**Background**

Plastics moulding plants move racks of parts between a high-bay store and the lines all day, in aisles that people also use. An integrator who equips such plants needs a driverless forklift, guided by laser, to take over these runs. It will order 150 a year. This is a middle-priced product: cost matters, but less than lost shifts.

**Goals**

- Carry 1,000 kg with its centre of gravity 600 mm from the fork heel.
- Lift a rack at least 250 mm off the floor within 10 s, to set it on line stands.
- Travel at 1.1 m/s or more, laden, also up slopes of 2%.
- Work 6 h on a charge at 20 racks an hour, moving half of the time. The site's docking chargers are for 48 V.
- Turn within an outer radius of 2.0 m.
- Navigate from a viewpoint above 1.9 m, over people's heads.
- When power is dead, let two people lower the load and push the truck aside.

**Constraints**

- Racks are 1,150 mm deep. Under each run two channels, 200 mm wide, 100 mm high and on 515 mm centres, open to the floor. The line stands leave the same channels free.
- At most 2,200 mm long, 1,100 mm wide and 2,500 mm high; at most 700 kg unladen.
- At least 15 mm of floor clearance under the frame when laden.
- Personnel safety to ISO 3691-4; from full speed, laden, it stops within 1.5 m of detecting a person.
- The air is dry and full of granulate dust, so static charge must drain to the floor.
- Two people change the battery without a hoist.
- The maker is a plate and sheet-metal shop with its own welding. It can't pay for press tools or moulds at this volume, and has no machine large enough to mill a finished truck frame.

---

**A tonne on a truck of 700 kg**

The mass limit decides the layout. With 1,300 mm forks, a counterbalanced truck has some 900 mm left for its body. With the load 700 mm ahead of its axle and its own centre of gravity perhaps 450 mm behind, it would need 1,000 × 700/450 = 1,560 kg merely to balance. So the supports must run under the load.

A pallet-truck linkage would do that, but a fork on a swinging roller link rises by no more than the link's length. A 250 mm lift needs a link longer than that, and its roller travels far along the floor as it stands up. I choose two fixed legs, with forks that close over them like lids and rise on a short mast.

I measure x rearward from the front cover. The drive wheel stands at 198, the load at 1,210 and the load rollers at 1,667 on average. I budget 550 kg for the truck and estimate its centre of gravity at x = 525. Laden, the rollers then carry (1,000 × 1,012 + 550 × 327)/1,469 = 811 kg, or about 203 kg each against a rating of 600. The front carries the other 739 kg.

**85 mm for leg and fork**

The rack's channel is 100 mm high. I stack 25 mm of air, a 50 mm leg, 4 mm of play and a 6 mm fork top: 85 mm. The 80 mm rollers are taller than the space under the fork, so they stand in openings in its top. Forks 170 wide leave 15 mm each side in the channel.

Each leg is one S355 plate, 100 × 50, flame-cut with its roller windows, so no joint interrupts it between mast and rollers. Its weakest section is at the first 24 mm hole: 4.0 kN × 997 mm / 31,700 mm³ = 126 MPa, against a yield of about 335. Fatigue there and at the mast's welds is still to be worked out. As a cantilever from the mast the leg bends about 11 mm. That costs some 3 mm of floor clearance, and it would load the front roller of each pair first, so I bore the front axle 0.5 mm higher.

Two 20 mm ribs carry each fork, 60 mm high at the heel. The ribs alone see 4,905 N × 600 mm / 24,000 mm³ = 123 MPa, and would see 188 at x = 692, where they are 45 high, if the fork's top didn't help. Where they turn up into the shanks I estimate 170 MPa at the worst notch, still to be strain-gauged.

**Lifting and holding**

An electric screw would need a holding brake and a crank for a dead truck. One hydraulic cylinder in the middle holds on a check valve and comes down with a knob. With a 40 mm bore at 120 bar it gives 1,257 mm² × 12 N/mm² = 15 kN. Load and carriage, about 1,140 kg, need 11.2. A pump of 3 l/min lifts at 40 mm/s.

The load hangs 730 mm behind the cylinder, and the mast rollers are 500 mm apart in height, so each of the four bears 9.81 × 730/500/2 = 7.2 kN, and about 7.6 with the carriage, against 11. They run in bought precision channel, 103 × 42. A burst valve sits in the cylinder's port.

**One wheel that drives and steers**

Two differential wheels would turn the truck about their own axle and drag the fixed load rollers sideways; swivelling rollers don't fit in a 50 mm leg. A single wheel that steers to 90° turns the truck about the rollers instead. The bumper's corner then sweeps 1,773 mm.

The traction motor stands still on the steering axis, so no cable crosses that joint. It gives 5 N m through 28:1, about 125 N m after losses, and 1.29 m/s on a 230 mm tyre. Laden on a 2% slope, with 2% rolling resistance, the truck needs 1,550 × 9.81 × 0.04 × 0.115 = 70 N m.

The drive wheel bears about 5.7 kN laden, once the castors have taken their share. Turning its 85 mm tread on the spot takes roughly 0.7 × 5.7 kN × 30 mm = 120 N m; the steering motor, 35:1 reducer and 123:20 ring gear are rated for 245. The slewing bearing's static rating is 76.8 kN.

A sprung castor on each side steadies the cabinet. Each is set to 750 N (5.5 mm × 136 N/mm), so the drive wheel keeps its grip. Every millimetre worn off the drive tyre's radius would shift some 136 N more onto each castor, so at service its 4 mm shim is swapped for one thinner by the wear; once no shim is left, the wheel gets a new tread. Their conductive treads drain the frame's charge.

The spring-applied brake holds 8 × 28 = 224 N m, or 1.95 kN at the floor. That slows 1,550 kg at 1.26 m/s², so the truck stops in 0.66 m, plus about 0.4 m for a reaction of 0.3 s. Three safety scanners, two safety encoders and a rubber safety edge feed the safety controller.

**A frame that nobody can mill**

At 150 a year I cut plate by laser, fold it and weld it. Legs, mast, forks and bulkhead are S355, most other plates S235, and 2 mm DC01 makes the covers. Hubs, axles and pins are turned. The display pod is printed in PA12, since a mould would never pay.

Accuracy has to come from loose pieces. The deck is tapped before welding. The drive's hub, reducer and encoder sit in a machined plate, 310 × 370 × 15, that bolts down with eight M12 screws, so the whole drive module is built on the bench. Shims of 0 to 4 mm under the mast rollers take up welding scatter, and packs of 1.5 to 3.5 mm beside the load rollers suit the flame-cut windows. Only the cylinder's pin holes are reamed after welding.

**Power and leads**

Controls take about 170 W, driving 180 W on average and lifting 45 W: 2.4 kWh in 6 h. A 48 V, 60 Ah battery holds 2.88 kWh. It weighs 34 kg and slides forward on studs in slotted guides. At 130 mm the slots stop it; pushed back to 105 mm, it lifts out through a gate.

The electrics sit on one aluminium plate on the bulkhead. The lidar's lead climbs inside the pole, and one hanging loop serves the carriage. Leads pass bulkhead and deck in grommets or glands.

**Putting it together**

The welded chassis gets load rollers, castors, scanners and bumper, then the drive module through the deck. The power pack goes in, the cylinder is pinned, the carriage lowered into the mast from above, and the mast tie bolted over it. Battery tray and wired plate follow, then hood, pole, handrail and side panels, the battery, the skirt and last the front cover. For service the cover comes off with six screws.

**Check against the brief**

- 1,000 kg at 600 mm: static stresses stay below yield, but fatigue isn't shown; the shank notch is to be tested.
- Lift: 275 mm at the heel, since 15 of the 290 mm stroke is lost before the forks touch. At the far edge of a laden rack, legs and forks together sag by an estimated 20 mm, so the 250 mm there is to be tested. The end switch trips 5 mm early and takes the last spare, so it must move up. The time is met: the full stroke takes 7.3 s.
- Speed and slope: met, 1.29 m/s and 70 of 125 N m.
- Six hours at 48 V: to be tested; about a sixth of the charge is spare. Aged to 80%, the battery falls short at 2.3 kWh, so it must be replaced sooner. The charging plate has yet to be matched to the site's docks.
- Turning radius: met, 1.77 m.
- Viewpoint: met; the lidar's window starts at 2,155 mm.
- Dead truck: to be tested. Brake lever and lowering knob both lie behind the front cover, which costs time. Nothing yet turns the steered wheel by hand; it needs a crank.
- Rack channels: 15 mm free above and beside each fork; whether docking error and weld scatter stay within that is to be tested.
- Size: met, 1,976 × 1,000 × 2,215 mm.
- Mass: 550 kg is the budget. My tally of pieces runs nearer 610, still under 700; to be weighed.
- Floor clearance: met, about 21 mm laden.
- ISO 3691-4 and stopping: the standard is not met while the back of the mast, the tops of its guards and the space under the raised forks stand open. Nor can the scanners see past a rack carried low when the forks lead, which calls for another sensor. The stop takes about 1.05 m by calculation, 1.2 down a 2% slope, to be tested. Unladen, the drive wheel bears only about 2.7 kN and may skid under full braking; if so, the motor must brake first, more gently.
- Static: to be measured.
- Dust: open; fan and grilles need filters.
- Battery change by two: 34 kg, or 17 each, but held some 200 mm in from the bumper. That reach is still to be assessed; if it is too far, the battery must be split.
- Cost: not costed; due before release.

The weakest point is the mast. I keep 100 mm open under its tie for a hand, but the carriage still closes on the foot plates below, and the scanners watch one level near the floor and miss a hand that reaches in. So a fixed guard of 3 mm sheet, welded to each mast channel, closes the side from 190 mm, above the scanners' view, to 955, where the raised carriage ends. It stands 34 mm outside the load flap, which leaves room for a finger between them. A hand can still reach in from behind, from below the guards and down through their open tops, some 130 mm wide. Before any truck is released, a safeguard, still to be worked out and tested, must keep hands and feet out there, and out from under the raised forks and carriage. The model still lacks this safeguard.

design.py (build123d, millimetres) builds the pieces and their assembly, and ends with product, the parts list, where each made piece names the folder of its shop programs. Its other words: bodies: what moves as one, the first standing still; joins: how the copies of a body hold; joints: a tree, each at 0 in the pose drawn; stops: copies that meet at the end of a range; couples: gears, screws, belts and cables; rolls: how it runs on the floor; springs: their two ends; cables: drawn only; order: each copy with the way it comes from, and how far; show: about six seconds of the product at work; along: threaded on before the wire is fixed; carries: the load of its use; yearly: how many are made in a year; spec: the ratings, loads, sizes and flows of such a product; drives: what moves each axis; tools: tool points with their payload; unit: two parts of one bought reducer or screw. Part 1 of 5:

FILE: design.py
"""Laser-navigated forklift AGV: a slim cabinet on one steered drive wheel, two fixed legs, and forks on a short mast.

x runs rearward from the face of the front cover, y across (the signal side is -y), z up from the floor.
"""
import math
import re

from build123d import *


# ---------------------------------------------------------------- cabinet
HALF_WIDTH = 400
HALF_FRONT = 300  # flat of the front cover
CORNER_ANGLE = 50
CORNER_X = (HALF_WIDTH - HALF_FRONT) * math.tan(math.radians(CORNER_ANGLE))
BODY_DEPTH = 360
SHEET = 2  # covers, bent on a radius of one thickness
EDGE_BREAK = 0.25  # on the long cut edges that a hand meets
COVER_Z0, COVER_Z1 = 310, 1225
SEAM_X, SEAM_GAP = 150, 2  # between front cover and side panels
COVER_SCREW_X, COVER_SCREW_Z, BAND_SCREW_Z = 137, (345, 673, 1207), 1248
GRILLE_Z, GRILLE_RINGS, GRILLE_PITCH, GRILLE_HOLE = 1120, 4, 8, 4  # in the middle of the cover's near corner
COVER_FOOT_Y, COVER_FOOT_X, COVER_FOOT_H, COVER_FOOT_T = 285, 35, 45, 5  # the unscrewed cover stands on the deck
TONGUE_Y, TONGUE_W, TONGUE_L, TONGUE_T, TONGUE_LAP = 200, 30, 45, 3, 13  # and hooks behind the band
RAIL_X, RAIL_W, RAIL_T, RAIL_Z0, RAIL_Z1 = 126, 50, 6, 328, 1290
TOP_Z = 1330
SLOPE_X, SLOPE_ANGLE = 128, 15  # the top falls toward the front from here
BACK_SLOPE_X, BACK_SLOPE_ANGLE = 332, 50
DRIP_GAP, DRIP_Z = 1.5, 1279  # the slope runs over the bulkhead, and ends in a lip that hangs behind it
BROW_Z = TOP_Z - SLOPE_X * math.tan(math.radians(SLOPE_ANGLE))
PANEL_FLANGE, PANEL_FLANGE_Z = 38, (335, DRIP_Z - 3)  # behind the bulkhead
PANEL_SCREW_Y, PANEL_SCREW_Z = 375, (400, 830, 1050, 1255)

# ---------------------------------------------------------------- chassis
BASE_Z, BASE_T = 75, 10
LEDGE_Z = BASE_Z + BASE_T
LEDGE_X0, LEDGE_X1, LEDGE_Y, LEDGE_R = -18, 385, 452, 95
WELL_X, WELL_Y, WELL_R = 105, 382, 132  # room for wheel and castors
SKIRT_T, SKIRT_INSET, SKIRT_GAP = 5, 3, 1
CHEEK_X, CHEEK_NOTCH_X, CHEEK_NOTCH_Z = 125, 260, 190  # the skirt unscrews; its welded cheeks begin here and arch over the side scanners
SKIRT_LUG_Y, SKIRT_LUG_W, SKIRT_LUG_T = 280, 30, 10
GUSSET_Y, GUSSET_T, GUSSET_X, GUSSET_Z, GUSSET_KNEE_X = 222, 8, 60, 196, 280  # from the deck to each leg, in line with the mast
SLOT_Z0, SLOT_Z1, SLOT_WRAP = 137, 160, 115  # the front scanner's slot, and how far it runs round each corner
SIGHT_Y, SIGHT_W, SIGHT_Z = 237, 20, 200  # upright notch over the slot, beside the front scanner
DECK_T, DECK_TOP, DECK_INSET = 15, 322.5, 5
DECK_Z = DECK_TOP - DECK_T
WALL_T, WALL_TOP, WALL_INSET = 6, 1291, 6  # bulkhead
WALL_X = BODY_DEPTH - WALL_T
HEAD_T, HEAD_X0, HEAD_X1 = 8, 212, 323  # plate under pole and handrail
HEAD_Z = TOP_Z - SHEET - HEAD_T
HEAD_BRACKET_Y, HEAD_BRACKET_Z = 64, 1222
GUARD_X, GUARD_T, GUARD_H = 246, 6, 120
CARRIER_T, CARRIER_Z0, CARRIER_H = 5, 43, 40  # bumper carrier
EDGE_D = 45  # safety edge
TAB_L, TAB_W, TAB_T, TAB_HOLE = 36, 30, 10, 20
TAB_FRONT_Y, TAB_SIDE_X = 335, (160, 368)
SCANNER_W, SCANNER_BASE, SCANNER_H, SCANNER_PITCH, SCANNER_LEAD_Z = 80, 42, 95, 60, 20
SIDE_SCANNER = (305, LEDGE_Y - SCANNER_W / 2)
FRONT_SCANNER = (50, 200)  # clear of the steered wheel
SPLASH_X, SPLASH_Y, SPLASH_H, SPLASH_FOOT = 68, (-310, 150), 85, 24  # wall between the slot and the wheels

# ---------------------------------------------------------------- legs, mast and carriage (carriage heights with the forks down)
FORK_SPAN, FORK_W, FORK_H, FORK_TOP, FORK_L = 685, 170, 55, 85, 1300  # fork length
FORK_T, FORK_R = 6, 9
FORK_Y = (FORK_SPAN - FORK_W) / 2
FORK_Z = FORK_TOP - FORK_H
HEEL_X = 610
TIP_X = HEEL_X + FORK_L
NOSE_L, NOSE_W, NOSE_T, NOSE_H = 80, 84, 4, 34
NOSE_X = TIP_X - NOSE_L  # here the fork's flanges and ribs end
NOSE_LAP = 22  # the nose is sprung in between the ribs, and is welded to both
TIP_SENSOR_Z = FORK_TOP - FORK_T - NOSE_H / 2
LEG_X0, LEG_X1, LEG_W, LEG_H = 335, 1795, 100, 50  # one piece from the bulkhead to the tip
LEG_Z = BASE_Z - LEG_H
LEG_HOLE_X, LEG_HOLE_D = (670, 800), 24
ROLLER_X, ROLLER_D, ROLLER_W = (1615, 1720), 80, 66
ROLLER_Z = (ROLLER_D / 2 + 0.5, ROLLER_D / 2)  # the laden leg bends until both rollers bear alike
WINDOW_L, WINDOW_W, WINDOW_R = 90, 71.6, 11
AXLE_D, SPACER_T = 20, 2.5  # bearing 6204; the shims beside it, 1.5 to 3.5, are picked to suit the flame-cut window
LOCK_D, LOCK_Y, LOCK_L, LOCK_GROOVE_D, LOCK_GROOVE_W = 6, 43, 20, 18, 6.6  # each axle's set screw stands in a groove
STROKE, LIFTED = 290, 265  # full stroke
RIB_T = 20
RIB_Y = FORK_W / 2 - FORK_T - RIB_T / 2  # each side of a fork's middle
RIB_TOP, RIB_BELLY, RIB_TAPER = FORK_TOP - FORK_T - FORK_R, 820, 1100  # deepest from the heel to the belly; the sensor lead lies on top
HEEL_R, HEEL_SLOT_X = 30, 700  # up to here the ribs stand flush with the fork's top, in slots
PLATE_Y = FORK_Y - RIB_Y  # the inner ribs are also the roller plates
FRAME_T, FRAME_Y, FRAME_TOP = 15, 345, 480
FRAME_Z = 150  # its welds end well above the ribs' inside corners
FRAME_X = HEEL_X - FRAME_T
SHANK_X, SHANK_TOP = 548, 555
SHANK_FOOT_X, SHANK_FOOT_Z = 520, (200, 340)  # it widens toward the heel
EYE_BOLT_Y = 275
MAST_W, MAST_H, MAST_WALL = 103, 42, 16  # precision mast channel, sold with its running faces machined
MAST_X = BODY_DEPTH + MAST_W / 2
GUIDE_D, GUIDE_Z, GUIDE_PITCH, GUIDE_PILOT, GUIDE_FLANGE, GUIDE_REACH = 70.7, (125, 625), 36, 20, 15, 41  # combined bearings
GUIDE_PLAY, GUIDE_SHIM = 0.5, 2  # each side roller's play is set with a shim of 0 to 4, picked to suit the two weldments
MAST_Y = PLATE_Y + RIB_T / 2 + GUIDE_SHIM + GUIDE_REACH + MAST_WALL
PLATE_X0, ROLLER_PLATE_TOP = 372, GUIDE_Z[1] + 40
HAND_GAP = 100  # ISO 13854: what stays open under the tie when the cylinder is at its end
MAST_TOP = ROLLER_PLATE_TOP + STROKE + HAND_GAP
SLING_X, SLING_Z, SLING_D = 524, MAST_TOP - 28, 16  # eyes for 1.5 t shackles, over the truck's centre of gravity
SLING_R, SLING_FOOT = 20, 80  # each lug is welded to the back of a channel, above the rollers' way; the forks pass its tip as the carriage is put in
TIE_T, TIE_SCREW_PITCH = 10, 74
MAST_GUARD_X, MAST_GUARD_Y, MAST_GUARD_T = (456, 585), 392, 3  # behind the side panels' screws and the lift's switches; over 25 outside the flap, for a finger
MAST_GUARD_Z = (CHEEK_NOTCH_Z, ROLLER_PLATE_TOP + STROKE)  # above the scanners' view, and below the eyes of the sling lugs
LIFT_SWITCH_X, LIFT_SWITCH_Z = 22, (GUIDE_Z[0] - 21, GUIDE_Z[1] + STROKE + 21)  # a roller reaches each 5 before the stop
RAM_X, RAM_FOOT_Z, RAM_CLOSED, RAM_SPARE = 480, 105, 475, 10  # the end of its stroke of 300 is the upper stop
RAM_HEAD_Z = RAM_FOOT_Z + RAM_CLOSED + RAM_SPARE
OIL_WAY = 6
PIN_D, PIN_PLAY, LUG_T, LUG_GAP, YOKE_H = 20, 0.15, 15, 26, 76
LUG_X = (RAM_X - LUG_GAP / 2 - LUG_T, RAM_X + LUG_GAP / 2)
PIN_GRIP = 2 * LUG_T + LUG_GAP + 0.5
FLAP_X0, FLAP_X1, FLAP_Y, FLAP_Z0, FLAP_T = 592, 632, 354.5, 92, 4  # pushed home, when it hangs plumb
FLAP_PIVOT_X, FLAP_PIVOT_Z, FLAP_STOP_Z, FLAP_SWING = FRAME_X + FRAME_T / 2, 462, 170, 5  # its foot leans out, so that a flush load meets it first
FLAP_VANE_X, FLAP_VANE_Z, FLAP_SWITCH = 548, 185, (565, 120)  # a cheek covers the switch for the last 17 of its way
FLAP_SPRING, FLAP_SPRING_Y, FLAP_SPRING_Z = (22, 1.4, 47.3), 140, 115  # outside, wire, fitted length
SPIGOT_D, SPIGOT_L = 16, 8  # they hold the springs, and meet the heads of the seat screws when the flap is home
BOX_X, BOX_Z, BOX_PITCH = 412, 360, 84  # junction box

# ---------------------------------------------------------------- drive module
STEER_X = 198
WHEEL_D, WHEEL_W, RIM_D, PRIMER = 230, 85, 190, 0.03  # the tread is bonded to the hub
AXLE_Z = WHEEL_D / 2
WEB_Y0, WEB_Y1, WHEEL_PILOT, WHEEL_PCD = -34, -22, 50, 75
PLATE_W, PLATE_FRONT, PLATE_BACK, PLATE_T = 310, 165, 205, 15
PLATE_TOP = DECK_TOP + PLATE_T
PLATE_PITCH, PLATE_ROWS = 137.5, (-147.5, 20, 187.5)
PLATE_HOLES = [(x, y) for y in PLATE_ROWS for x in (-PLATE_PITCH, 0, PLATE_PITCH) if (x, y) != (0, PLATE_ROWS[1])]
MODULE, RING_TEETH, PINION_TEETH, BACKLASH = 2, 123, 20, 0.15
PINION_AT = (55, 132)  # centres of 143
REDUCER_RATIO, HELICAL_RATIO, BEVEL_RATIO = 35, 4, 7
SLEW_BORE, SLEW_D, SLEW_W, SLEW_PITCH, SLEW_INNER_PCD, SLEW_OUTER_PCD, SLEW_HOLES = 90, 210, 25, 147.5, 112, 187, 12
SLEW_Z = 277
RING_WEB, RING_H, RING_FACE, RING_BORE = 8, 28, 16, 165
RING_Z = SLEW_Z - RING_WEB
HUB_D, HUB_T, HUB_SPIGOT, HUB_RISE, HUB_PCD = 240, 16, 196, 5.5, 216
HUB_SCREW_ANGLES = [a + b for a in (30, 150, 270) for b in (-7.5, 7.5)]
HUB_DROP, HUB_COUNTERBORE, HUB_SCALLOP = DECK_TOP - SLEW_Z - SLEW_W, 14, 4
HUB_PILOT, HUB_LAND, HUB_NECK, HUB_RAMP = 24, 7, 87, 3  # the pilot centres on its land; round its neck lies a grease chamber, which feeds the inner ring's two holes
GREASE_ANGLE, GREASE_Z, NIPPLE_R = 195, -HUB_T / 2, 84  # the nipple stands in front of the motor, behind the front cover, on a radial way between two screws
FEED_D, FEED_R, FEED_Z, PLUG_L = 8, 49.3, GREASE_Z + 3.5, 12  # the way's drop into the chamber, and the plug in its mouth
ZERO_R, FLAG_THREAD = 111, 10  # straight-ahead switch and its flag
MOTOR_W, MOTOR_H, MOTOR_PCD, MOTOR_PILOT, MOTOR_SPIGOT, MOTOR_SHAFT, MOTOR_SHAFT_L, MOTOR_TAIL = 130, 153, 145, 110, 5, 22, 57, 19  # 130 frame
MOTOR_Z = DECK_TOP + HUB_RISE
BRAKE_H, BRAKE_PCD = 49.8, 90
TACHO_D, TACHO_H, TACHO_BORE, TACHO_PITCH = 58, 32, 12, 72  # safety encoder on the motor's tail
PINION_W, PINION_TOP, PINION_BORE, KEY_W, KEY_TO = 20, 299, 14, 5, 9.3
ENCODER_PILOT, ENCODER_PCD = 40, 72
REDUCER_W, REDUCER_PILOT, REDUCER_PILOT_L, REDUCER_PCD, REDUCER_H = 76, 70, 18, 85, 115  # 75 frame
SPLINE_D, SPLINE_MODULE, SPLINE_TEETH, SPLINE_ANGLE = 22, 1.25, 16, 30  # DIN 5480 22 x 1.25 x 30 x 16
SPLINE_SPACE, SPLINE_TOOTH = 2.36, 2.29  # on the pitch circle: the hub's space 9H and the shaft's tooth 8f, from the nominal 2.324
SPLINE_BORE, SPLINE_TIP, SPLINE_ROOT = (SPLINE_D - k * SPLINE_MODULE for k in (2, 0.2, 2.2))  # the hub's tips; the shaft's tips and roots
SPLINE_FROM, SPLINE_TO = 20, 56  # its ends below the reducer's flange
END_WASHER_T = 5
SERVO_W, SERVO_H, SERVO_PCD, SERVO_PILOT, SERVO_SHAFT = 60, 97, 70, 50, 14  # 60 frame
BEVEL_Y = 66

# ---------------------------------------------------------------- sprung castors
CASTOR_X, CASTOR_Y, CASTOR_D, CASTOR_W, CASTOR_H, CASTOR_TRAIL = 215, 290, 100, 36, 200, 38
CASTOR_PLATE, CASTOR_HOLES, CASTOR_PLATE_T = (135, 110), (105, 80), 6  # top plate to EN 12532
CASTOR_SHIM, CASTOR_CARRIER_L, CASTOR_CARRIER_T = 4, 150, 10  # the shim is picked so that each castor bears 750 N, and thinned as the drive tyre wears
ARM_PIVOT, ARM_PIN, ARM_SEAT_Z, ARM_DROOP, ARM_BUMP = (-32, 70), (12, 95), 111, 3.3, 5.7  # the wheel drops 4 and rises 7
CASTOR_SPRING = (40, 7, 63)  # 136 N/mm, over the axle

# ---------------------------------------------------------------- pole, handrail and deck
POLE_X, POLE_D, POLE_WALL, POLE_STEP_Z = 260, 57, 3, 1695
UPPER_D, UPPER_WALL, POLE_TOP = 34, 2.5, 2105
FOOT_W, FOOT_T, FOOT_PITCH = 88, 10, 62
COLLAR_H, COLLAR_SPIGOT, UPPER_SUNK = 14, 16, 40
POLE_EXIT_Z, POLE_EXIT_D, POLE_EXIT_SEAT = 2010, 16, 6  # the grommet follows the tube's curve; it is drawn straight, with a longer seat
LIDAR_X, LIDAR_D, LIDAR_BASE, LIDAR_H, LIDAR_PITCH = 218, 78, 24, 84, 40
PLATFORM_D, PLATFORM_T, LEVEL_GAP, LEVEL_PCD = 146, 6, 14, 124
LEVEL_Z = POLE_TOP + PLATFORM_T + LEVEL_GAP
HANDRAIL_X, HANDRAIL_Y, HANDRAIL_Z, HANDRAIL_D, HANDRAIL_WALL = 312, 352, 1460, 40, 2
KNUCKLE_D, KNUCKLE_NECK, KNUCKLE_SEAT, KNUCKLE_HEAD, RAIL_POST_D, RAIL_POST_WALL = 54, 28, 21, 8, 22, 6
PANEL_HOLE = 22.3  # IEC 60947-5-1 operators
STOP_AT, BUTTON_X = (88, 318), 62
BUTTON_Y = {"Start button": -262, "Reset button": -212, "Key switch": -162, "Jog switch": 162, "Mode button": 212}
PENDANT_Y = 262  # socket of the hand control
TOWER_AT, ANTENNA_AT = (215, -240), (226, -302)
POD_X0, POD_X1, POD_W, POD_ANGLE, POD_BROW, POD_WALL = 26, 186, 240, 24, 8, 3
POD_Z = BROW_Z + POD_X0 * math.tan(math.radians(SLOPE_ANGLE)) + POD_BROW
POD_SCREW_X, POD_SCREW_Y = (80, 170), 110
DISPLAY_L, DISPLAY_W, DISPLAY_PITCH = 146, 212, (132, 198)
SPOT_Z, SPOT_PITCH, SPOT_D, SPOT_LENS = 1262, 56, 70, 62
MARKER_X, MARKER_Z, MARKER_PITCH = 244, 1150, 80
CHARGE_X, CHARGE_Z, CHARGE_PITCH = 250, 900, 130

# ---------------------------------------------------------------- battery, hydraulics and electrics
TRAY_Z, TRAY_T, TRAY_X0, TRAY_Y, TRAY_W, TRAY_LIP, TRAY_DROP = 600, 5, 55, -65, 520, 60, 56
TRAY_SCREWS = [(TRAY_Y + y, TRAY_Z - 24) for y in (-235, -100, 100, 235)]
BATTERY_X, BATTERY_L, BATTERY_W, BATTERY_H, BATTERY_PITCH = 125, 220, 500, 250, 400
BATTERY_SCREW_X = BATTERY_X - 20
STUD_X, STUD_Z, STUD_D, BATTERY_DRAW = 185, 30, 12, 130  # its studs run in the tray's slots, whose closed ends stop it and hold its rear down
BATTERY_GATE = 105  # pushed back from the stop to this draw, it lifts out; its middle is then 74 inside the tray's edge
PUMP_Y, PUMP_Z, PUMP_PITCH, PUMP_OUT = 308, 545, 50, 62
WIRE_X, WIRE_Y, WIRE_Z, WIRE_PITCH = LUG_X[0] + LUG_T / 2, 128, 215, 84  # draw-wire encoder
WIRE_END_Z = RAM_HEAD_Z + LIFTED - YOKE_H / 2
VENT_Y, VENT_Z, VENT_PITCH = 230, 1252, 50
ELEC_T, ELEC_Y, ELEC_Z0, ELEC_Z1 = 6, 340, 880, 1215
ELEC_X = WALL_X - ELEC_T
ELEC_SCREWS = [(y, z) for y in (-ELEC_Y + 12, 0, ELEC_Y - 12) for z in (ELEC_Z0 + 12, ELEC_Z1 - 12)]
UNITS = {  # y, z, width, height, depth
    "Traction drive": (232, 975, 160, 120, 55),
    "Steering drive": (252, 1135, 120, 85, 40),
    "Converter": (100, 1150, 120, 70, 35),
    "Pump contactor": (100, 1045, 56, 50, 60),
    "Main contactor": (100, 945, 56, 60, 65),
    "Main fuse": (30, 975, 40, 90, 35),
    "Charge fuse": (-9, 975, 32, 90, 35),
    "Precharge relay": (-96, 975, 40, 70, 35),
    "Branch fuses": (12, 1125, 44, 70, 35),
    "Terminal block": (-50, 975, 44, 120, 40),
    "Safety controller": (-70, 1135, 110, 100, 75),
    "Navigation computer": (-222, 1135, 180, 110, 55),
}
BOARD_AT, BOARD_SIZE, BOARD_T, STANDOFF_H = (-215, 975), (190, 110), 1.6, 10
BOARD_HOLES = [(x, y) for x in (-90, 0, 90) for y in (-50, 50)]
PLUG_ROW = 45
BOARD_PLUGS = {**{name: (x, PLUG_ROW) for name, x in {"supply": -77, "stop loop": -55, "valve": -31, "pump": -16, "spot": 14, "markers": 27, "sounder": 40, "fan": 53, "tower": 72}.items()},
               **{name: (x, -PLUG_ROW) for name, x in {"CAN": -70, "buttons": -24, "switches": 24, "carriage": 66}.items()}}
DECK_WAYS, DECK_WAY_D = [(326, -366), (326, 366), (FRONT_SCANNER[0], 264)], 26  # cable ways
WALL_WAYS = {"hose": (55, 450), "mast": (-310, 450), "wire": (WIRE_Y, 380)}
GLANDS, GLAND_D = {"loop": (-30, 500), "bumper": (-362, 125)}, 16  # M16 x 1.5
WAY_D, MARKER_WAY_D = 25, 10

PITCH = {3: 0.5, 4: 0.7, 5: 0.8, 6: 1, 8: 1.25, 10: 1.5, 12: 1.75}
CLEAR = {3: 3.4, 4: 4.5, 5: 5.5, 6: 6.6, 8: 9, 10: 11, 12: 13.5}
CUT = Mode.SUBTRACT
ON_BASE, UNDER_TOP = (Align.CENTER, Align.CENTER, Align.MIN), (Align.CENTER, Align.CENTER, Align.MAX)
UP, DOWN, FRONT, REAR, NEAR, FAR = (0, 0, 1), (0, 0, -1), (-1, 0, 0), (1, 0, 0), (0, -1, 0), (0, 1, 0)
SIDES = (-1, 1)


# ================================================================ features
def tan(angle):
    return math.tan(math.radians(angle))


def polar(r, angle):
    return r * math.cos(math.radians(angle)), r * math.sin(math.radians(angle))


def ring_of(d, count, first=0):
    return [polar(d / 2, first + 360 * k / count) for k in range(count)]


def grid_of(a, b):
    return [(i * a / 2, j * b / 2) for i in SIDES for j in SIDES]


def facing(point, way):
    """A place at point whose z axis points along way."""
    return Plane(point, x_dir=(-way[1], way[0], 0) if way[0] else (1, 0, 0), z_dir=way).location


def block(x0, x1, y0, y1, z0, z1, mode=Mode.ADD):
    with Locations((min(x0, x1), min(y0, y1), min(z0, z1))):
        Box(abs(x1 - x0), abs(y1 - y0), abs(z1 - z0), align=(Align.MIN,) * 3, mode=mode)


def boss(d, z0, z1, at=((0, 0),), mode=Mode.ADD):
    with Locations(*[(x, y, min(z0, z1)) for x, y in at]):
        Cylinder(d / 2, abs(z1 - z0), align=ON_BASE, mode=mode)


def stub(d, start, way, length, mode=Mode.ADD):
    with Locations(facing(start, way)):
        Cylinder(d / 2, length, align=ON_BASE, mode=mode)


def tapped(d, start, way, depth):
    """A blind thread, with three pitches of core hole beyond it."""
    stub(d, start, way, depth, CUT)
    stub(d - PITCH[d], start, way, depth + 3 * PITCH[d], CUT)


def holes(d, points):
    with Locations(*points):
        Circle(d / 2, mode=CUT)


def shape(*corners):
    """A face through corners (x, y) or (x, y, radius)."""
    edges, ends = [], []
    for before, here, after in zip(corners[-1:] + corners[:-1], corners, corners[1:] + corners[:1]):
        p = Vector(*here[:2])
        a, b = (Vector(*before[:2]) - p).normalized(), (Vector(*after[:2]) - p).normalized()
        radius, half = here[2] if len(here) > 2 else 0, math.radians(a.get_angle(b)) / 2
        ends.append((p + a * (radius / math.tan(half)), p + b * (radius / math.tan(half))))
        if radius:
            edges.append(Edge.make_three_point_arc(ends[-1][0], p + (a + b).normalized() * (radius / math.sin(half) - radius), ends[-1][1]))
    edges += [Edge.make_line(p[1], q[0]) for p, q in zip(ends, ends[1:] + ends[:1]) if (p[1] - q[0]).length > 1e-6]
    face = Face(Wire(edges))
    return face if face.normal_at().Z > 0 else -face


def mirrored(*corners):
    """Corners on the +y side, followed by their mirror images."""
    return (*corners, *[(c[0], -c[1], *c[2:]) for c in corners[::-1]])


def beside(line, distance):
    """The polyline that runs at a distance to the left of line."""
    points = [Vector(*p) for p in line]
    normals = [Vector(0, 0, 1).cross(b - a).normalized() for a, b in zip(points, points[1:])]
    mitres = [(a + b) / (1 + a.dot(b)) for a, b in zip(normals[:1] + normals, normals + normals[-1:])]
    return [tuple(p + m * distance)[:2] for p, m in zip(points, mitres)]


def folded(line, t, r):
    """The section of a sheet whose outside runs along line, turning left on an inner radius r."""
    inner = beside(line, t)
    return shape(line[0], *[(*p, r + t) for p in line[1:-1]], line[-1], inner[-1], *[(*p, r) for p in inner[-2:0:-1]], inner[0])


def plan(inset, end):
    """The cabinet's plan from the far side round the front to the near side, set in from its skin."""
    return beside(mirrored((end, HALF_WIDTH), (CORNER_X, HALF_WIDTH), (0, HALF_FRONT)), inset)


def contour(profile):
    """(radius, z) corners of a turned profile given as (diameter, z) or (diameter, z, chamfer)."""
    points = [Vector(p[0] / 2, p[1]) for p in profile]
    out = []
    for k, p in enumerate(points):
        size = profile[k][2] if len(profile[k]) > 2 else 0
        out += [p + (q - p).normalized() * size for q in (points[k - 1], points[(k + 1) % len(points)])] if size else [p]
    return [(p.X, p.Y) for p in out]


def turned(*profile, at=Location(), mode=Mode.ADD):
    revolve(at * (Plane.XZ * shape(*contour(profile))), axis=Axis.Z.located(at), mode=mode)


def raised(face, z0, z1, on=Plane.XY, mode=Mode.ADD):
    extrude(on.offset(z0) * face, z1 - z0, dir=on.z_dir, mode=mode)


def break_edges(part, size):
    """Chamfers the square outside edges of a cut piece."""
    if not size:
        return
    normals = {}
    for face in part.faces():
        for edge in face.edges().filter_by(lambda e: not e.is_closed):
            normals.setdefault(edge, []).append(face.normal_at(edge @ 0.5))
    chamfer([edge for edge, n in normals.items() if n[0].get_angle(n[-1]) > 75 and not part.is_inside(edge @ 0.5 + (n[0] - n[-1]) * 0.05)], size)


def break_rims(part, size, *diameters):
    """Chamfers the rims of the round holes of those diameters."""
    if size:
        chamfer([e for e in part.edges().filter_by(GeomType.CIRCLE) if e.is_closed and round(2 * e.radius, 2) in diameters], size)


def hexagon(flats):
    return shape(*ring_of(flats / math.cos(math.radians(30)), 6))


def rounded(a, b, r):
    return shape((-a / 2, -b / 2, r), (a / 2, -b / 2, r), (a / 2, b / 2, r), (-a / 2, b / 2, r))


def swing_slot(pin, d, first, last):
    """The slot in which a pin swings about the origin between two angles."""
    a, b = (Vector(*pin).rotate(Axis.Z, angle) for angle in (first, last))
    with Locations((a + b) / 2):
        SlotOverall((b - a).length + d, d + 0.8, rotation=math.degrees(math.atan2(b.Y - a.Y, b.X - a.X)))


def half_tooth(r, pitch, thick, angle):
    """Half the angle, at radius r, of an involute tooth of that thickness and pressure angle at the pitch radius."""
    base = pitch * math.cos(math.radians(angle))
    involute = lambda r: math.tan(math.acos(base / r)) - math.acos(base / r)
    return math.degrees(thick / 2 / pitch + involute(pitch) - involute(max(r, base)))


def toothed(count, pitch, thick, angle, root, tip):
    """Involute teeth between the radii root and tip, the first on +x."""
    base = pitch * math.cos(math.radians(angle))
    half = lambda r: half_tooth(r, pitch, thick, angle)
    foot, edges = max(base, root), []
    for k in range(count):
        middle = 360 * k / count
        for side in SIDES:
            edges.append(Edge.make_three_point_arc(*[polar(r, middle + side * half(r)) for r in (foot, (foot + tip) / 2, tip)]))
            if base > root:
                edges.append(Edge.make_line(*[polar(r, middle + side * half(r)) for r in (root, base)]))
        edges.append(Edge.make_three_point_arc(*[polar(tip, middle + a) for a in (-half(tip), 0, half(tip))]))
        edges.append(Edge.make_three_point_arc(*[polar(root, middle + a) for a in (half(root), 180 / count, 360 / count - half(root))]))
    return Face(Wire(edges))


def teeth(count):
    """A spur gear of 20 degrees."""
    pitch = MODULE * count / 2
    return toothed(count, pitch, math.pi * MODULE / 2 - BACKLASH, 20, pitch - 1.25 * MODULE, pitch + MODULE)


def spline(thick, tip):
    """The teeth of the DIN 5480 shaft, or the spaces of its hub."""
    return toothed(SPLINE_TEETH, SPLINE_MODULE * SPLINE_TEETH / 2, thick, SPLINE_ANGLE, SPLINE_ROOT / 2, tip / 2)


# ================================================================ chassis
TAB_PLACES = [((LEDGE_X0, s * TAB_FRONT_Y), 0) for s in SIDES] + [((x, s * LEDGE_Y), -90 * s) for x in TAB_SIDE_X for s in SIDES]
TAB_SCREWS = [(x + polar(TAB_HOLE, a)[0], y + polar(TAB_HOLE, a)[1]) for (x, y), a in TAB_PLACES]
SCANNERS = [(SIDE_SCANNER[0], -SIDE_SCANNER[1], 0), (*SIDE_SCANNER, 180), (*FRONT_SCANNER, -90)]  # x, y, turn; the lead and the blind quarter of each face into the truck
SCANNER_SCREWS = [(x + a, y + b) for x, y, turn in SCANNERS for a, b in ring_of(SCANNER_PITCH, 2, turn)]
SPLASH_SCREWS = [(SPLASH_X - SPLASH_FOOT + 10, y) for y in (SPLASH_Y[0] + 60, SPLASH_Y[1] - 60)]
SKIRT_SCREW_Z = (LEDGE_Z + SKIRT_LUG_W / 2, DECK_Z - SKIRT_LUG_W / 2)
SKIRT_SCREWS = [(s * SKIRT_LUG_Y, z) for z in SKIRT_SCREW_Z for s in SIDES]
FOOT_SCREWS = [(POLE_X + x, y) for x, y in grid_of(FOOT_PITCH, FOOT_PITCH)]
RAIL_POSTS = [(HANDRAIL_X, s * HANDRAIL_Y) for s in SIDES]
VENT_SCREWS = [(s * VENT_Y + y, VENT_Z + z) for s in SIDES for y, z in grid_of(VENT_PITCH, VENT_PITCH)]
TIE_SCREWS = [(MAST_X + i * TIE_SCREW_PITCH / 2, s * (MAST_Y - MAST_WALL / 2)) for s in SIDES for i in SIDES]
BUMPER_LINE = mirrored((LEDGE_X1, LEDGE_Y + CARRIER_T), (LEDGE_X0 - CARRIER_T, LEDGE_Y + CARRIER_T))


def make_base_plate(edge=EDGE_BREAK):
    with BuildPart() as plate:
        with BuildSketch():
            add(shape(*mirrored((LEDGE_X0, LEDGE_Y, LEDGE_R), (LEDGE_X1, LEDGE_Y, 5), (LEDGE_X1, HALF_WIDTH + 1, 5), (WALL_X, HALF_WIDTH + 1), (WALL_X, WELL_Y), (WELL_X + 50, WELL_Y, 30), (WELL_X, WELL_Y - 42, 30), (WELL_X, 120))))
            holes(2 * WELL_R, [(STEER_X + 4, 0)])
            holes(CLEAR[8], TAB_SCREWS)
            holes(CLEAR[4], SCANNER_SCREWS)
            holes(5, SPLASH_SCREWS)
        extrude(amount=BASE_T)
        break_edges(plate.part, edge)
    return plate.part


def slot_line():
    """The skirt's outside along the front scanner's slot."""
    corner = plan(SKIRT_INSET, WALL_X)[2]
    end = Vector(*corner) + Vector(*polar(SLOT_WRAP, 90 - CORNER_ANGLE))
    return mirrored((end.X, end.Y), corner)


def make_skirt(edge=EDGE_BREAK):
    with BuildPart() as skirt:
        raised(folded(plan(SKIRT_INSET, WALL_X)[1:-1], SKIRT_T, SKIRT_T), 0, DECK_Z - SKIRT_GAP - LEDGE_Z)
        raised(folded(beside(slot_line(), -2), SKIRT_T + 6, 2), 0, SLOT_Z1 - LEDGE_Z, mode=CUT)
        left, right, top = SIGHT_Y - SIGHT_W / 2, SIGHT_Y + SIGHT_W / 2, SIGHT_Z - LEDGE_Z
        raised(shape((left, 0), (right, 0), (right, top, 6), (left, top, 6)), SKIRT_INSET, SKIRT_INSET + SKIRT_T, Plane.YZ, CUT)
        for y, z in SKIRT_SCREWS[2:]:
            stub(CLEAR[6], (SKIRT_INSET, y, z - LEDGE_Z), REAR, SKIRT_T, CUT)
        break_edges(skirt.part, edge)
    return skirt.part


def make_skirt_sill(edge=EDGE_BREAK):
    with BuildPart() as sill:
        raised(folded(slot_line(), SKIRT_T, SKIRT_T), 0, SLOT_Z0 - LEDGE_Z)
        for y, z in SKIRT_SCREWS[:2]:
            stub(CLEAR[6], (SKIRT_INSET, y, z - LEDGE_Z), REAR, SKIRT_T, CUT)
        break_edges(sill.part, edge)
    return sill.part


def make_skirt_cheek():
    with BuildPart() as cheek:
        raised(shape((CHEEK_X, LEDGE_Z), (CHEEK_NOTCH_X, LEDGE_Z), (CHEEK_NOTCH_X, CHEEK_NOTCH_Z, 10), (WALL_X, CHEEK_NOTCH_Z), (WALL_X, DECK_Z), (CHEEK_X, DECK_Z)), 0, SKIRT_T)
    return cheek.part


def make_skirt_lug():
    with BuildPart() as lug:
        with BuildSketch():
            Rectangle(SKIRT_LUG_W, SKIRT_LUG_W)
            holes(6, [(0, 0)])
        extrude(amount=SKIRT_LUG_T)
    return lug.part


def make_gusset():
    with BuildPart() as gusset:  # it arches over the castor's circle
        raised(shape((GUSSET_X, DECK_Z), (GUSSET_X, DECK_Z - 35, 10), (CHEEK_X, GUSSET_Z, 20), (GUSSET_KNEE_X, GUSSET_Z, 30), (LEG_X0, BASE_Z), (WALL_X, BASE_Z), (WALL_X, DECK_Z)), 0, GUSSET_T)
    return gusset.part


def make_splash_guard():
    with BuildPart() as guard:
        raised(folded([(SPLASH_X - SPLASH_FOOT, 0), (SPLASH_X, 0), (SPLASH_X, SPLASH_H)], SHEET, SHEET), -SPLASH_Y[1], -SPLASH_Y[0], Plane.XZ)
        boss(CLEAR[5], 0, SHEET, SPLASH_SCREWS, CUT)
    return guard.part


def make_drive_deck():
    line = plan(DECK_INSET, WALL_X)
    with BuildPart() as deck:
        with BuildSketch():
            add(shape(line[0], *[(*p, 8) for p in line[1:-1]], line[-1]))
            holes(MODULE * (RING_TEETH + 2) + 4, [(STEER_X, 0)])
            with Locations((STEER_X, PINION_AT[1] - 14)):
                RectangleRounded(2 * PINION_AT[0] + 80, 106, 35, mode=CUT)  # both pinions
            holes(12, [(STEER_X + x, y) for x, y in PLATE_HOLES])
            holes(DECK_WAY_D, DECK_WAYS)
        extrude(amount=DECK_T)
    return deck.part


def make_bulkhead(edge=EDGE_BREAK):
    step, inner = COVER_Z0 - 5, HALF_WIDTH - WALL_INSET  # above the step the side panels wrap round it
    with BuildPart() as wall:
        with BuildSketch():
            rim = ((HALF_WIDTH, BASE_Z, 2), (HALF_WIDTH, step, 2), (inner, step, 2), (inner, WALL_TOP, 2))
            add(shape(*rim, *[(-y, z, r) for y, z, r in rim[::-1]]))
            holes(6, [(s * PANEL_SCREW_Y, z) for s in SIDES for z in PANEL_SCREW_Z] + ELEC_SCREWS)
            holes(5, TRAY_SCREWS)
            holes(CLEAR[8], [(PUMP_Y + s * PUMP_PITCH / 2, PUMP_Z) for s in SIDES])
            holes(5, [(WIRE_Y + s * WIRE_PITCH / 2, WIRE_Z) for s in SIDES])
            holes(4, VENT_SCREWS)
            holes(WAY_D, list(WALL_WAYS.values()))
            holes(GLAND_D, list(GLANDS.values()))
            with Locations(*[(s * VENT_Y, VENT_Z + z) for s in SIDES for z in (-14, 0, 14)]):
                SlotOverall(44, 8, mode=CUT)  # grilles of fan and sounder
        extrude(amount=WALL_T)
        break_edges(wall.part, edge)
    return wall.part


def make_head_plate():
    arm = HANDRAIL_X - 30
    with BuildPart() as plate:
        with BuildSketch():
            add(shape(*mirrored((HEAD_X0, 85, 10), (arm, 135, 30), (arm, HANDRAIL_Y + 22, 8), (HEAD_X1, HANDRAIL_Y + 22, 8))))
            holes(8, FOOT_SCREWS + RAIL_POSTS)
            holes(WAY_D, [(POLE_X, 0)])
        extrude(amount=HEAD_T)
    return plate.part


def make_head_bracket():
    with BuildPart() as bracket:
        raised(shape((WALL_X, HEAD_BRACKET_Z), (WALL_X, WALL_TOP - 8), (HEAD_X1, HEAD_Z), (HEAD_X0 + 12, HEAD_Z), (HEAD_X0 + 12, HEAD_Z - 15, 5), (WALL_X - 15, HEAD_BRACKET_Z, 5)), 0, HEAD_T)
    return bracket.part


def make_scanner_guard():
    reach = LEDGE_Y - HALF_WIDTH + SKIRT_INSET
    with BuildPart() as guard:
        with BuildSketch():
            add(shape((0, 0), (reach, 0), (reach, GUARD_H, 35), (0, GUARD_H)))
            with Locations((reach / 2, (SLOT_Z0 + SLOT_Z1) / 2 - LEDGE_Z)):
                RectangleRounded(reach - 14, 20, 4, mode=CUT)  # the scan passes here
        extrude(amount=GUARD_T)
    return guard.part


def make_leg(edge=EDGE_BREAK):
    half = LEG_W / 2
    with BuildPart() as leg:
        with BuildSketch():
            add(shape(*mirrored((0, half), (LEG_X1 - LEG_X0, half))))
            holes(LEG_HOLE_D, [(x - LEG_X0, 0) for x in LEG_HOLE_X])
            with Locations(*[(x - LEG_X0, 0) for x in ROLLER_X]):
                RectangleRounded(WINDOW_L, WINDOW_W, WINDOW_R, mode=CUT)
        extrude(amount=LEG_H)
        for x, z in zip(ROLLER_X, ROLLER_Z):
            stub(AXLE_D, (x - LEG_X0, -half, z - LEG_Z), FAR, LEG_W, CUT)
            boss(LOCK_D, z - LEG_Z, LEG_H, [(x - LEG_X0, LOCK_Y)], CUT)
        break_rims(leg.part, edge, LEG_HOLE_D, AXLE_D)
        break_edges(leg.part, edge)
    return leg.part


def make_mast_channel():
    half, height = MAST_W / 2, MAST_TOP - BASE_Z
    with BuildPart() as channel:
        raised(shape((-half, 0), (half, 0), (half, MAST_H), (half - MAST_WALL, MAST_H), (half - MAST_WALL, MAST_WALL), (MAST_WALL - half, MAST_WALL), (MAST_WALL - half, MAST_H), (-half, MAST_H)), 0, height)
        for s in SIDES:
            tapped(8, (s * TIE_SCREW_PITCH / 2, MAST_WALL / 2, height), DOWN, 18)
        for z in LIFT_SWITCH_Z:
            stub(8, (LIFT_SWITCH_X, 0, z - BASE_Z), FAR, MAST_WALL, CUT)
    return channel.part


def make_sling_lug():
    root = BODY_DEPTH + MAST_W - SLING_X
    with BuildPart() as lug:
        with BuildSketch():
            add(shape((root, SLING_R - SLING_FOOT), (SLING_R, -SLING_R, SLING_R), (SLING_R, SLING_R, SLING_R), (root, SLING_R)))
            holes(SLING_D, [(0, 0)])
        extrude(amount=LUG_T)
    return lug.part


def make_mast_guard(edge=EDGE_BREAK):
    """The far one; the near one is the same piece upside down."""
    front, back = MAST_GUARD_X
    with BuildPart() as guard:
        raised(folded([(back, MAST_GUARD_Y), (front, MAST_GUARD_Y), (front, MAST_Y)], MAST_GUARD_T, MAST_GUARD_T), 0, MAST_GUARD_Z[1] - MAST_GUARD_Z[0])
        break_edges(guard.part, edge)
    return guard.part


def make_mast_tie(edge=EDGE_BREAK):
    inner = MAST_Y - MAST_H
    with BuildPart() as tie:
        with BuildSketch():
            add(shape(*mirrored((BODY_DEPTH + 1, MAST_Y, 3), (BODY_DEPTH + MAST_W, MAST_Y, 5), (BODY_DEPTH + MAST_W, inner - 4, 5), (MAST_X, inner - 4, 6))))
            holes(CLEAR[8], TIE_SCREWS)
        extrude(amount=TIE_T)
        break_edges(tie.part, edge)
    return tie.part


def make_foot_plate(edge=EDGE_BREAK):
    half = FORK_Y - LEG_W / 2
    with BuildPart() as plate:
        with BuildSketch():
            add(shape((-half, LEG_Z), (half, LEG_Z), (half, BASE_Z), (160, BASE_Z, 20), (30, RAM_FOOT_Z + 22, 30), (-30, RAM_FOOT_Z + 22, 30), (-160, BASE_Z, 20), (-half, BASE_Z)))
            holes(PIN_D, [(0, RAM_FOOT_Z)])
        extrude(amount=LUG_T)
        break_edges(plate.part, edge)
    return plate.part


def make_bumper_carrier(edge=EDGE_BREAK):
    with BuildPart() as carrier:
        raised(folded(BUMPER_LINE, CARRIER_T, LEDGE_R), 0, CARRIER_H)
        break_edges(carrier.part, edge)
    return carrier.part


def make_bumper_tab():
    with BuildPart() as tab:
        with BuildSketch():
            add(shape(*mirrored((0, TAB_W / 2), (TAB_L, TAB_W / 2, 8))))
            holes(8, [(TAB_HOLE, 0)])
        extrude(amount=TAB_T)
    return tab.part


def make_safety_edge():
    line, r = BUMPER_LINE, LEDGE_R + CARRIER_T
    with BuildPart() as edge:
        with BuildLine() as path:
            FilletPolyline(*line, radius=r)
        with BuildSketch(Plane((*line[0], 0), x_dir=FAR, z_dir=REAR)):
            with Locations((EDGE_D / 2 - 2, 0)):
                Circle(EDGE_D / 2)
            Rectangle(40, 30)  # bonded foot
            split(bisect_by=Plane.YZ)
            holes(EDGE_D - 14, [(EDGE_D / 2 - 2, 0)])  # switching chamber
        sweep(path=path.wire())
        for x, y in (line[0], line[-1]):
            stub(EDGE_D - 12, (x, y + math.copysign(EDGE_D / 2 - 2, y), 0), FRONT, 6)  # end caps
    return edge.part


# ================================================================ load rollers
AXLE_SEAT, AXLE_END = AXLE_D - 0.03, LEG_W / 2 - 0.5
LOCK_SPAN = (LOCK_Y - LOCK_GROOVE_W / 2, LOCK_Y + LOCK_GROOVE_W / 2)
AXLE_PROFILE = [(0, -AXLE_END), (AXLE_SEAT, -AXLE_END, 1), (AXLE_SEAT, LOCK_SPAN[0]), (LOCK_GROOVE_D, LOCK_SPAN[0]), (LOCK_GROOVE_D, LOCK_SPAN[1]), (AXLE_SEAT, LOCK_SPAN[1]), (AXLE_SEAT, AXLE_END, 1), (0, AXLE_END)]


def make_roller_axle():
    with BuildPart() as axle:
        turned(*AXLE_PROFILE)
    return axle.part


def make_load_roller():
    end, seat = ROLLER_W / 2, 46.985  # press seat of bearing 6204
    with BuildPart() as roller:
        turned((seat, -end, 0.5), (ROLLER_D, -end, 4), (ROLLER_D, end, 4), (seat, end, 0.5), (seat, end - 14), (40, end - 14), (40, 14 - end), (seat, 14 - end))
    return roller.part


def make_bearing_inner():
    with BuildPart() as ring:
        turned((AXLE_D, 0), (28.6, 0), (28.6, 14), (AXLE_D, 14))
    return ring.part


def make_bearing_outer():
    with BuildPart() as ring:
        turned((38.4, 0), (47, 0), (47, 14), (38.4, 14), (38.4, 13.7), (28.8, 13.7), (28.8, 0.3), (38.4, 0.3))
    return ring.part


# ================================================================ carriage
GUIDE_SCREWS = [(MAST_X + x, z + dz) for z in GUIDE_Z for x, dz in grid_of(GUIDE_PITCH, GUIDE_PITCH)]
RIB_TOE = ((RIB_BELLY, LEG_Z), (RIB_BELLY + 60, FORK_Z), (RIB_TAPER, FORK_Z), (NOSE_X, RIB_TOP - 16, 4), (NOSE_X, RIB_TOP, 4),
           (HEEL_SLOT_X - 8, RIB_TOP, 20), (HEEL_SLOT_X - 38, FORK_TOP, 20), (FRAME_X, FORK_TOP, HEEL_R))
PIN_PROFILE = [(0, -5), (28, -5, 1), (28, 0), (PIN_D - PIN_PLAY, 0), (PIN_D - PIN_PLAY, PIN_GRIP), (19, PIN_GRIP), (19, PIN_GRIP + 1.3), (PIN_D - PIN_PLAY, PIN_GRIP + 1.3), (PIN_D - PIN_PLAY, PIN_GRIP + 6, 1), (0, PIN_GRIP + 6)]


def make_roller_plate(edge=EDGE_BREAK):
    with BuildPart() as plate:
        with BuildSketch():
            add(shape((PLATE_X0, BASE_Z, 10), (525, BASE_Z, 25), (SHANK_X, LEG_Z, 10), *RIB_TOE, (FRAME_X, FRAME_TOP, 10), (525, ROLLER_PLATE_TOP, 10), (PLATE_X0, ROLLER_PLATE_TOP, 10)))
            with Locations((505, 305)):
                RectangleRounded(90, 290, 30, mode=CUT)
            holes(GUIDE_PILOT, [(MAST_X, z) for z in GUIDE_Z])
            holes(CLEAR[10], GUIDE_SCREWS)
            holes(5, [(BOX_X, BOX_Z + s * BOX_PITCH / 2) for s in SIDES])
        extrude(amount=RIB_T)
        break_edges(plate.part, edge)
    return plate.part


def make_fork_rib(edge=EDGE_BREAK):
    with BuildPart() as rib:
        raised(shape((SHANK_X, SHANK_FOOT_Z[1], 100), (SHANK_FOOT_X, SHANK_FOOT_Z[0], 100), (SHANK_FOOT_X, BASE_Z, 30), (SHANK_X, LEG_Z, 15), *RIB_TOE, (FRAME_X, SHANK_TOP, 5), (SHANK_X - 10, SHANK_TOP, 10), (SHANK_X - 10, FRAME_TOP + 20, 10), (SHANK_X, FRAME_TOP, 10)), 0, RIB_T)
        boss(8, 0, RIB_T, [FLAP_SWITCH], CUT)
        break_edges(rib.part, edge)
    return rib.part


def make_fork(edge=EDGE_BREAK):
    half, flat, root, tip = FORK_W / 2, FORK_W / 2 - FORK_T - FORK_R, NOSE_X - FRAME_X, TIP_X - FRAME_X
    with BuildPart() as fork:
        raised(folded([(half, -FORK_H), (half, 0), (-half, 0), (-half, -FORK_H)], FORK_T, FORK_R), SHANK_X - FRAME_X, root, Plane.YZ)
        for s in SIDES:  # slots of the ribs
            block(SHANK_X - FRAME_X, HEEL_SLOT_X - FRAME_X, s * (RIB_Y - RIB_T / 2), s * half, -FORK_T - FORK_R - 1, 0, CUT)
        raised(shape(*mirrored((root, flat), (tip, NOSE_W / 2, 12))), -FORK_T, 0)
        raised(shape((root - 120, -FORK_H), (root, -FORK_H), (root, -NOSE_H - FORK_T)), -half, half, Plane.XZ, CUT)  # lead-in under the tip
        with BuildSketch():
            with Locations(*[(x - FRAME_X, 0) for x in ROLLER_X]):
                RectangleRounded(56, WINDOW_W, 8)  # the load rollers stand in these
        extrude(amount=-FORK_T, mode=CUT)
        break_edges(fork.part, edge)
    return fork.part


def make_fork_nose():
    half, top = RIB_Y - RIB_T / 2, NOSE_H / 2
    with BuildPart() as nose:
        raised(folded(mirrored((-NOSE_L - NOSE_LAP, -half), (8 - NOSE_L, -half), (-6, 6 - NOSE_W / 2)), NOSE_T, NOSE_T), -top, top)
        stub(18.5, (0, 0, 0), FRONT, 15, CUT)
    return nose.part


def make_yoke(edge=EDGE_BREAK):
    half, h = PLATE_Y - RIB_T / 2, YOKE_H / 2
    with BuildPart() as yoke:
        with BuildSketch():
            Rectangle(2 * half, 2 * h)
            holes(PIN_D, [(0, 0)])
        extrude(amount=LUG_T)
        tapped(5, (WIRE_Y, -h, LUG_T / 2), FAR, 10)  # holds the eye of the height encoder's wire
        break_edges(yoke.part, edge)
    return yoke.part

def make_carriage_frame(edge=EDGE_BREAK):
    tongue = FORK_Y - FORK_W / 2 - 2
    rim = ((tongue, FORK_Z, 8), (tongue, FRAME_Z, 6), (FRAME_Y, FRAME_Z, 2), (FRAME_Y, FRAME_TOP, 5))
    with BuildPart() as frame:
        with BuildSketch():
            add(shape(*rim, *[(-y, z, r) for y, z, r in rim[::-1]]))
            with Locations((0, 310)):
                RectangleRounded(320, 230, 25, mode=CUT)
            holes(10, [(s * FLAP_SPRING_Y, FLAP_SPRING_Z) for s in SIDES])
        extrude(amount=FRAME_T)
        for s in SIDES:
            tapped(8, (s * EYE_BOLT_Y, FRAME_TOP, FRAME_T / 2), NEAR, 16)
            for z in (FLAP_PIVOT_Z, FLAP_STOP_Z):
                tapped(6, (s * FRAME_Y, z, FRAME_T / 2), (-s, 0, 0), 14)
        break_edges(frame.part, edge)
    return frame.part


def make_load_flap(edge=EDGE_BREAK):
    """Plumb, about its pivot."""
    vane, x0, x1 = (x - FLAP_PIVOT_X for x in (FLAP_VANE_X, FLAP_X0, FLAP_X1))
    foot, spring, stop, waist, top = (z - FLAP_PIVOT_Z for z in (FLAP_Z0, FLAP_SPRING_Z, FLAP_STOP_Z, FLAP_VANE_Z, FRAME_TOP))
    with BuildPart() as flap:
        raised(folded(mirrored((vane, -FLAP_Y), (x1, -FLAP_Y)), FLAP_T, FLAP_T), foot, top)
        with BuildSketch(Plane.XZ):
            add(shape((vane, waist), (x0, waist + x0 - vane, 20), (x0, top), (vane, top)))
            Circle(4.1)
            swing_slot((0, stop), 8, -FLAP_SWING, 0.2)
        extrude(amount=FLAP_Y, both=True, mode=CUT)
        with BuildSketch(Plane.YZ.offset(x1)):
            with Locations((-160, -170), (160, -170)):
                RectangleRounded(260, 240, 30)
            with Locations(*[(s * FLAP_SPRING_Y, spring) for s in SIDES]):
                Circle(5)  # the spigots are welded through these
        extrude(amount=-FLAP_T, mode=CUT)
        break_edges(flap.part, edge)
    return flap.part


def make_spring_spigot():
    with BuildPart() as spigot:
        boss(SPIGOT_D, 0, SPIGOT_L)
    return spigot.part


def make_spring(outside, wire, length):
    with BuildPart() as spring:  # the coils are drawn as the room that they take
        turned((outside - 2 * wire, 0), (outside, 0), (outside, length), (outside - 2 * wire, length))
    return spring.part


def make_flap_spring():
    return make_spring(*FLAP_SPRING)


def make_cylinder_pin():
    with BuildPart() as pin:
        turned(*PIN_PROFILE)
    return pin.part


def make_guide_stud():
    flange, end = GUIDE_FLANGE, GUIDE_REACH - 2
    with BuildPart() as stud:  # flange, journal and side roller of a combined bearing
        turned((0, -14), (GUIDE_PILOT - 0.04, -14, 1), (GUIDE_PILOT - 0.04, 0), (70, 0), (70, flange), (42, flange), (42, end - 0.8), (46, end - 0.8), (46, end), (0, end))
        stub(14, (-8, 0, GUIDE_REACH - GUIDE_PLAY - 7), REAR, 16)
        boss(10, 0, flange, grid_of(GUIDE_PITCH, GUIDE_PITCH), CUT)
    return stud.part


def make_guide_ring():
    with BuildPart() as ring:
        turned((42.1, GUIDE_FLANGE + 1), (GUIDE_D, GUIDE_FLANGE + 1, 1.5), (GUIDE_D, GUIDE_REACH - 3, 1.5), (42.1, GUIDE_REACH - 3))
    return ring.part


def make_roller_shim():
    with BuildPart() as shim:
        with BuildSketch():
            Circle(35)
            holes(GUIDE_PILOT + 0.5, [(0, 0)])
            holes(CLEAR[10], grid_of(GUIDE_PITCH, GUIDE_PITCH))
        extrude(amount=GUIDE_SHIM)
    return shim.part


def make_port_fitting(length):
    with BuildPart() as fitting:
        turned((0, -10), (13.2, -10), (13.2, 0), (15, 0), (15, length, 1), (0, length))  # G 1/4
        raised(hexagon(19), 0, 9)
        boss(OIL_WAY, -10, length, mode=CUT)
    return fitting.part


def make_burst_valve():
    with BuildPart() as valve:
        add(make_port_fitting(12))
        block(-10, 10, -10, 10, 10, 30)
        stub(15, (0, -10, 20), NEAR, 22)  # hose nipple
        boss(OIL_WAY, 0, 25, mode=CUT)
        stub(OIL_WAY - 1, (0, 0, 20), NEAR, 32, CUT)
    return valve.part


# ================================================================ drive module
RING_TIP = MODULE * (RING_TEETH + 2)
HUB_SEAT, HUB_END = SLEW_BORE - 0.03, -HUB_DROP - HUB_PILOT
CHAMBER_PROFILE = [(HUB_SEAT, HUB_END + HUB_LAND), (HUB_NECK, HUB_END + HUB_LAND + HUB_RAMP), (HUB_NECK, -HUB_DROP), (HUB_SEAT, -HUB_DROP)]
GREASE_MOUTH, GREASE_OUT, GREASE_IN = (*polar(HUB_D / 2, GREASE_ANGLE), GREASE_Z), (*polar(1, GREASE_ANGLE), 0), (*polar(-1, GREASE_ANGLE), 0)
GREASE_WAY_L, NIPPLE_AT, FEED_AT = HUB_D / 2 - FEED_R, polar(NIPPLE_R, GREASE_ANGLE), polar(FEED_R, GREASE_ANGLE)
HUB_PROFILE = [(62, HUB_END), (HUB_SEAT, HUB_END, 1), (HUB_SEAT, -HUB_DROP), (134, -HUB_DROP), (134, -HUB_T), (HUB_D, -HUB_T, 1), (HUB_D, 0, 1), (HUB_SPIGOT - 0.2, 0), (HUB_SPIGOT - 0.2, HUB_RISE, 1),
               (MOTOR_PILOT, HUB_RISE, 0.5), (MOTOR_PILOT, HUB_RISE - MOTOR_SPIGOT - 1), (62, HUB_RISE - MOTOR_SPIGOT - 1)]
RING_PROFILE = [(RING_BORE, 0, 0.5), (238, 0, 1), (238, RING_H - RING_FACE), (RING_TIP, RING_H - RING_FACE), (RING_TIP, RING_H), (SLEW_D, RING_H, 1), (SLEW_D, RING_WEB), (RING_BORE, RING_WEB)]
PINION_PROFILE = [(PINION_BORE, 0, 0.5), (MODULE * (PINION_TEETH + 2), 0), (MODULE * (PINION_TEETH + 2), PINION_W), (PINION_BORE, PINION_W, 0.5)]
STEER_PINION_L = PLATE_TOP - SPLINE_FROM - PINION_TOP + PINION_W
STEER_PINION_PROFILE = [(SPLINE_BORE, 0, 0.5), *PINION_PROFILE[1:3], (34, PINION_W), (34, STEER_PINION_L, 0.5), (SPLINE_BORE, STEER_PINION_L, 0.5)]
RIM_PROFILE = [(WHEEL_PILOT, WEB_Y0), (112, WEB_Y0), (112, -WHEEL_W / 2, 1), (RIM_D, -WHEEL_W / 2, 1), (RIM_D, WHEEL_W / 2, 1), (170, WHEEL_W / 2, 1), (170, WEB_Y1), (WHEEL_PILOT, WEB_Y1, 1)]
PINIONS = [(s * PINION_AT[0], PINION_AT[1]) for s in (1, -1)]  # steering motor, encoder
REDUCER_SCREWS, ENCODER_SCREWS = [[(x + a, y + b) for a, b in ring_of(pcd, 4)] for (x, y), pcd in zip(PINIONS, (REDUCER_PCD, ENCODER_PCD))]
HUB_SCREWS = [polar(HUB_PCD / 2, a) for a in HUB_SCREW_ANGLES]
ON_AXLE = facing((0, 0, AXLE_Z), FAR)  # z along the wheel's axle


def make_drive_plate():
    with BuildPart() as plate:
        with BuildSketch():
            with Locations((0, (PLATE_BACK - PLATE_FRONT) / 2)):
                RectangleRounded(PLATE_W, PLATE_FRONT + PLATE_BACK, 8)
            holes(HUB_SPIGOT, [(0, 0)])
            holes(REDUCER_PILOT, PINIONS[:1])
            holes(ENCODER_PILOT, PINIONS[1:])
            holes(CLEAR[12], PLATE_HOLES)
            holes(CLEAR[8], HUB_SCREWS)
            holes(6, REDUCER_SCREWS)
            holes(5, ENCODER_SCREWS)
            holes(8, [(0, ZERO_R)])
        extrude(amount=PLATE_T)
    return plate.part


def make_slewing_hub():
    with BuildPart() as hub:
        turned(*HUB_PROFILE)
        boss(CLEAR[8], -HUB_DROP, HUB_RISE, ring_of(SLEW_INNER_PCD, SLEW_HOLES) + [(0, ZERO_R)], CUT)
        boss(14, HUB_RISE - HUB_COUNTERBORE, HUB_RISE, ring_of(SLEW_INNER_PCD, SLEW_HOLES), CUT)
        boss(REDUCER_PILOT + 4, -HUB_SCALLOP, HUB_RISE, PINIONS[:1], CUT)  # room for the reducer's pilot
        boss(8, -HUB_T, HUB_RISE, HUB_SCREWS + ring_of(MOTOR_PCD, 4, 45), CUT)
        turned(*CHAMBER_PROFILE, mode=CUT)
        stub(8 - PITCH[8], GREASE_MOUTH, GREASE_IN, GREASE_WAY_L, CUT)
        stub(8, GREASE_MOUTH, GREASE_IN, PLUG_L + 3, CUT)
        boss(6, HUB_RISE - 8, HUB_RISE, [NIPPLE_AT], CUT)
        boss(6 - PITCH[6], GREASE_Z, HUB_RISE, [NIPPLE_AT], CUT)
        boss(FEED_D, -HUB_DROP, FEED_Z, [FEED_AT], CUT)
    return hub.part


def make_grease_nipple():
    with BuildPart() as nipple:  # DIN 71412 A
        turned((0, -5.5), (6, -5.5, 0.5), (6, 3), (4.5, 4), (4.5, 6), (6.5, 7.3), (6.5, 8.3), (4, 10.5), (0, 10.5))
        raised(hexagon(7), 0, 3)
        boss(2, -5.5, 10.5, mode=CUT)
    return nipple.part


def make_ring_gear():
    with BuildPart() as gear:
        turned(*RING_PROFILE)
        raised(teeth(RING_TEETH), 0, RING_H, mode=Mode.INTERSECT)
        boss(CLEAR[8], 0, RING_WEB, ring_of(SLEW_OUTER_PCD, SLEW_HOLES), CUT)
        tapped(5, (0, ZERO_R, RING_H), DOWN, FLAG_THREAD)
    return gear.part


def make_pinion():
    with BuildPart() as pinion:
        turned(*PINION_PROFILE)
        raised(teeth(PINION_TEETH), 0, PINION_W, mode=Mode.INTERSECT)
        block(0, KEY_TO, -KEY_W / 2, KEY_W / 2, 0, PINION_W, CUT)  # DIN 6885
    return pinion.part


def make_steering_pinion():
    with BuildPart() as pinion:
        turned(*STEER_PINION_PROFILE)
        raised(teeth(PINION_TEETH), 0, STEER_PINION_L, mode=Mode.INTERSECT)
        raised(spline(SPLINE_SPACE, SPLINE_D), 0, STEER_PINION_L, mode=CUT)  # DIN 5480 N22 x 1.25 x 30 x 16 x 9H
    return pinion.part
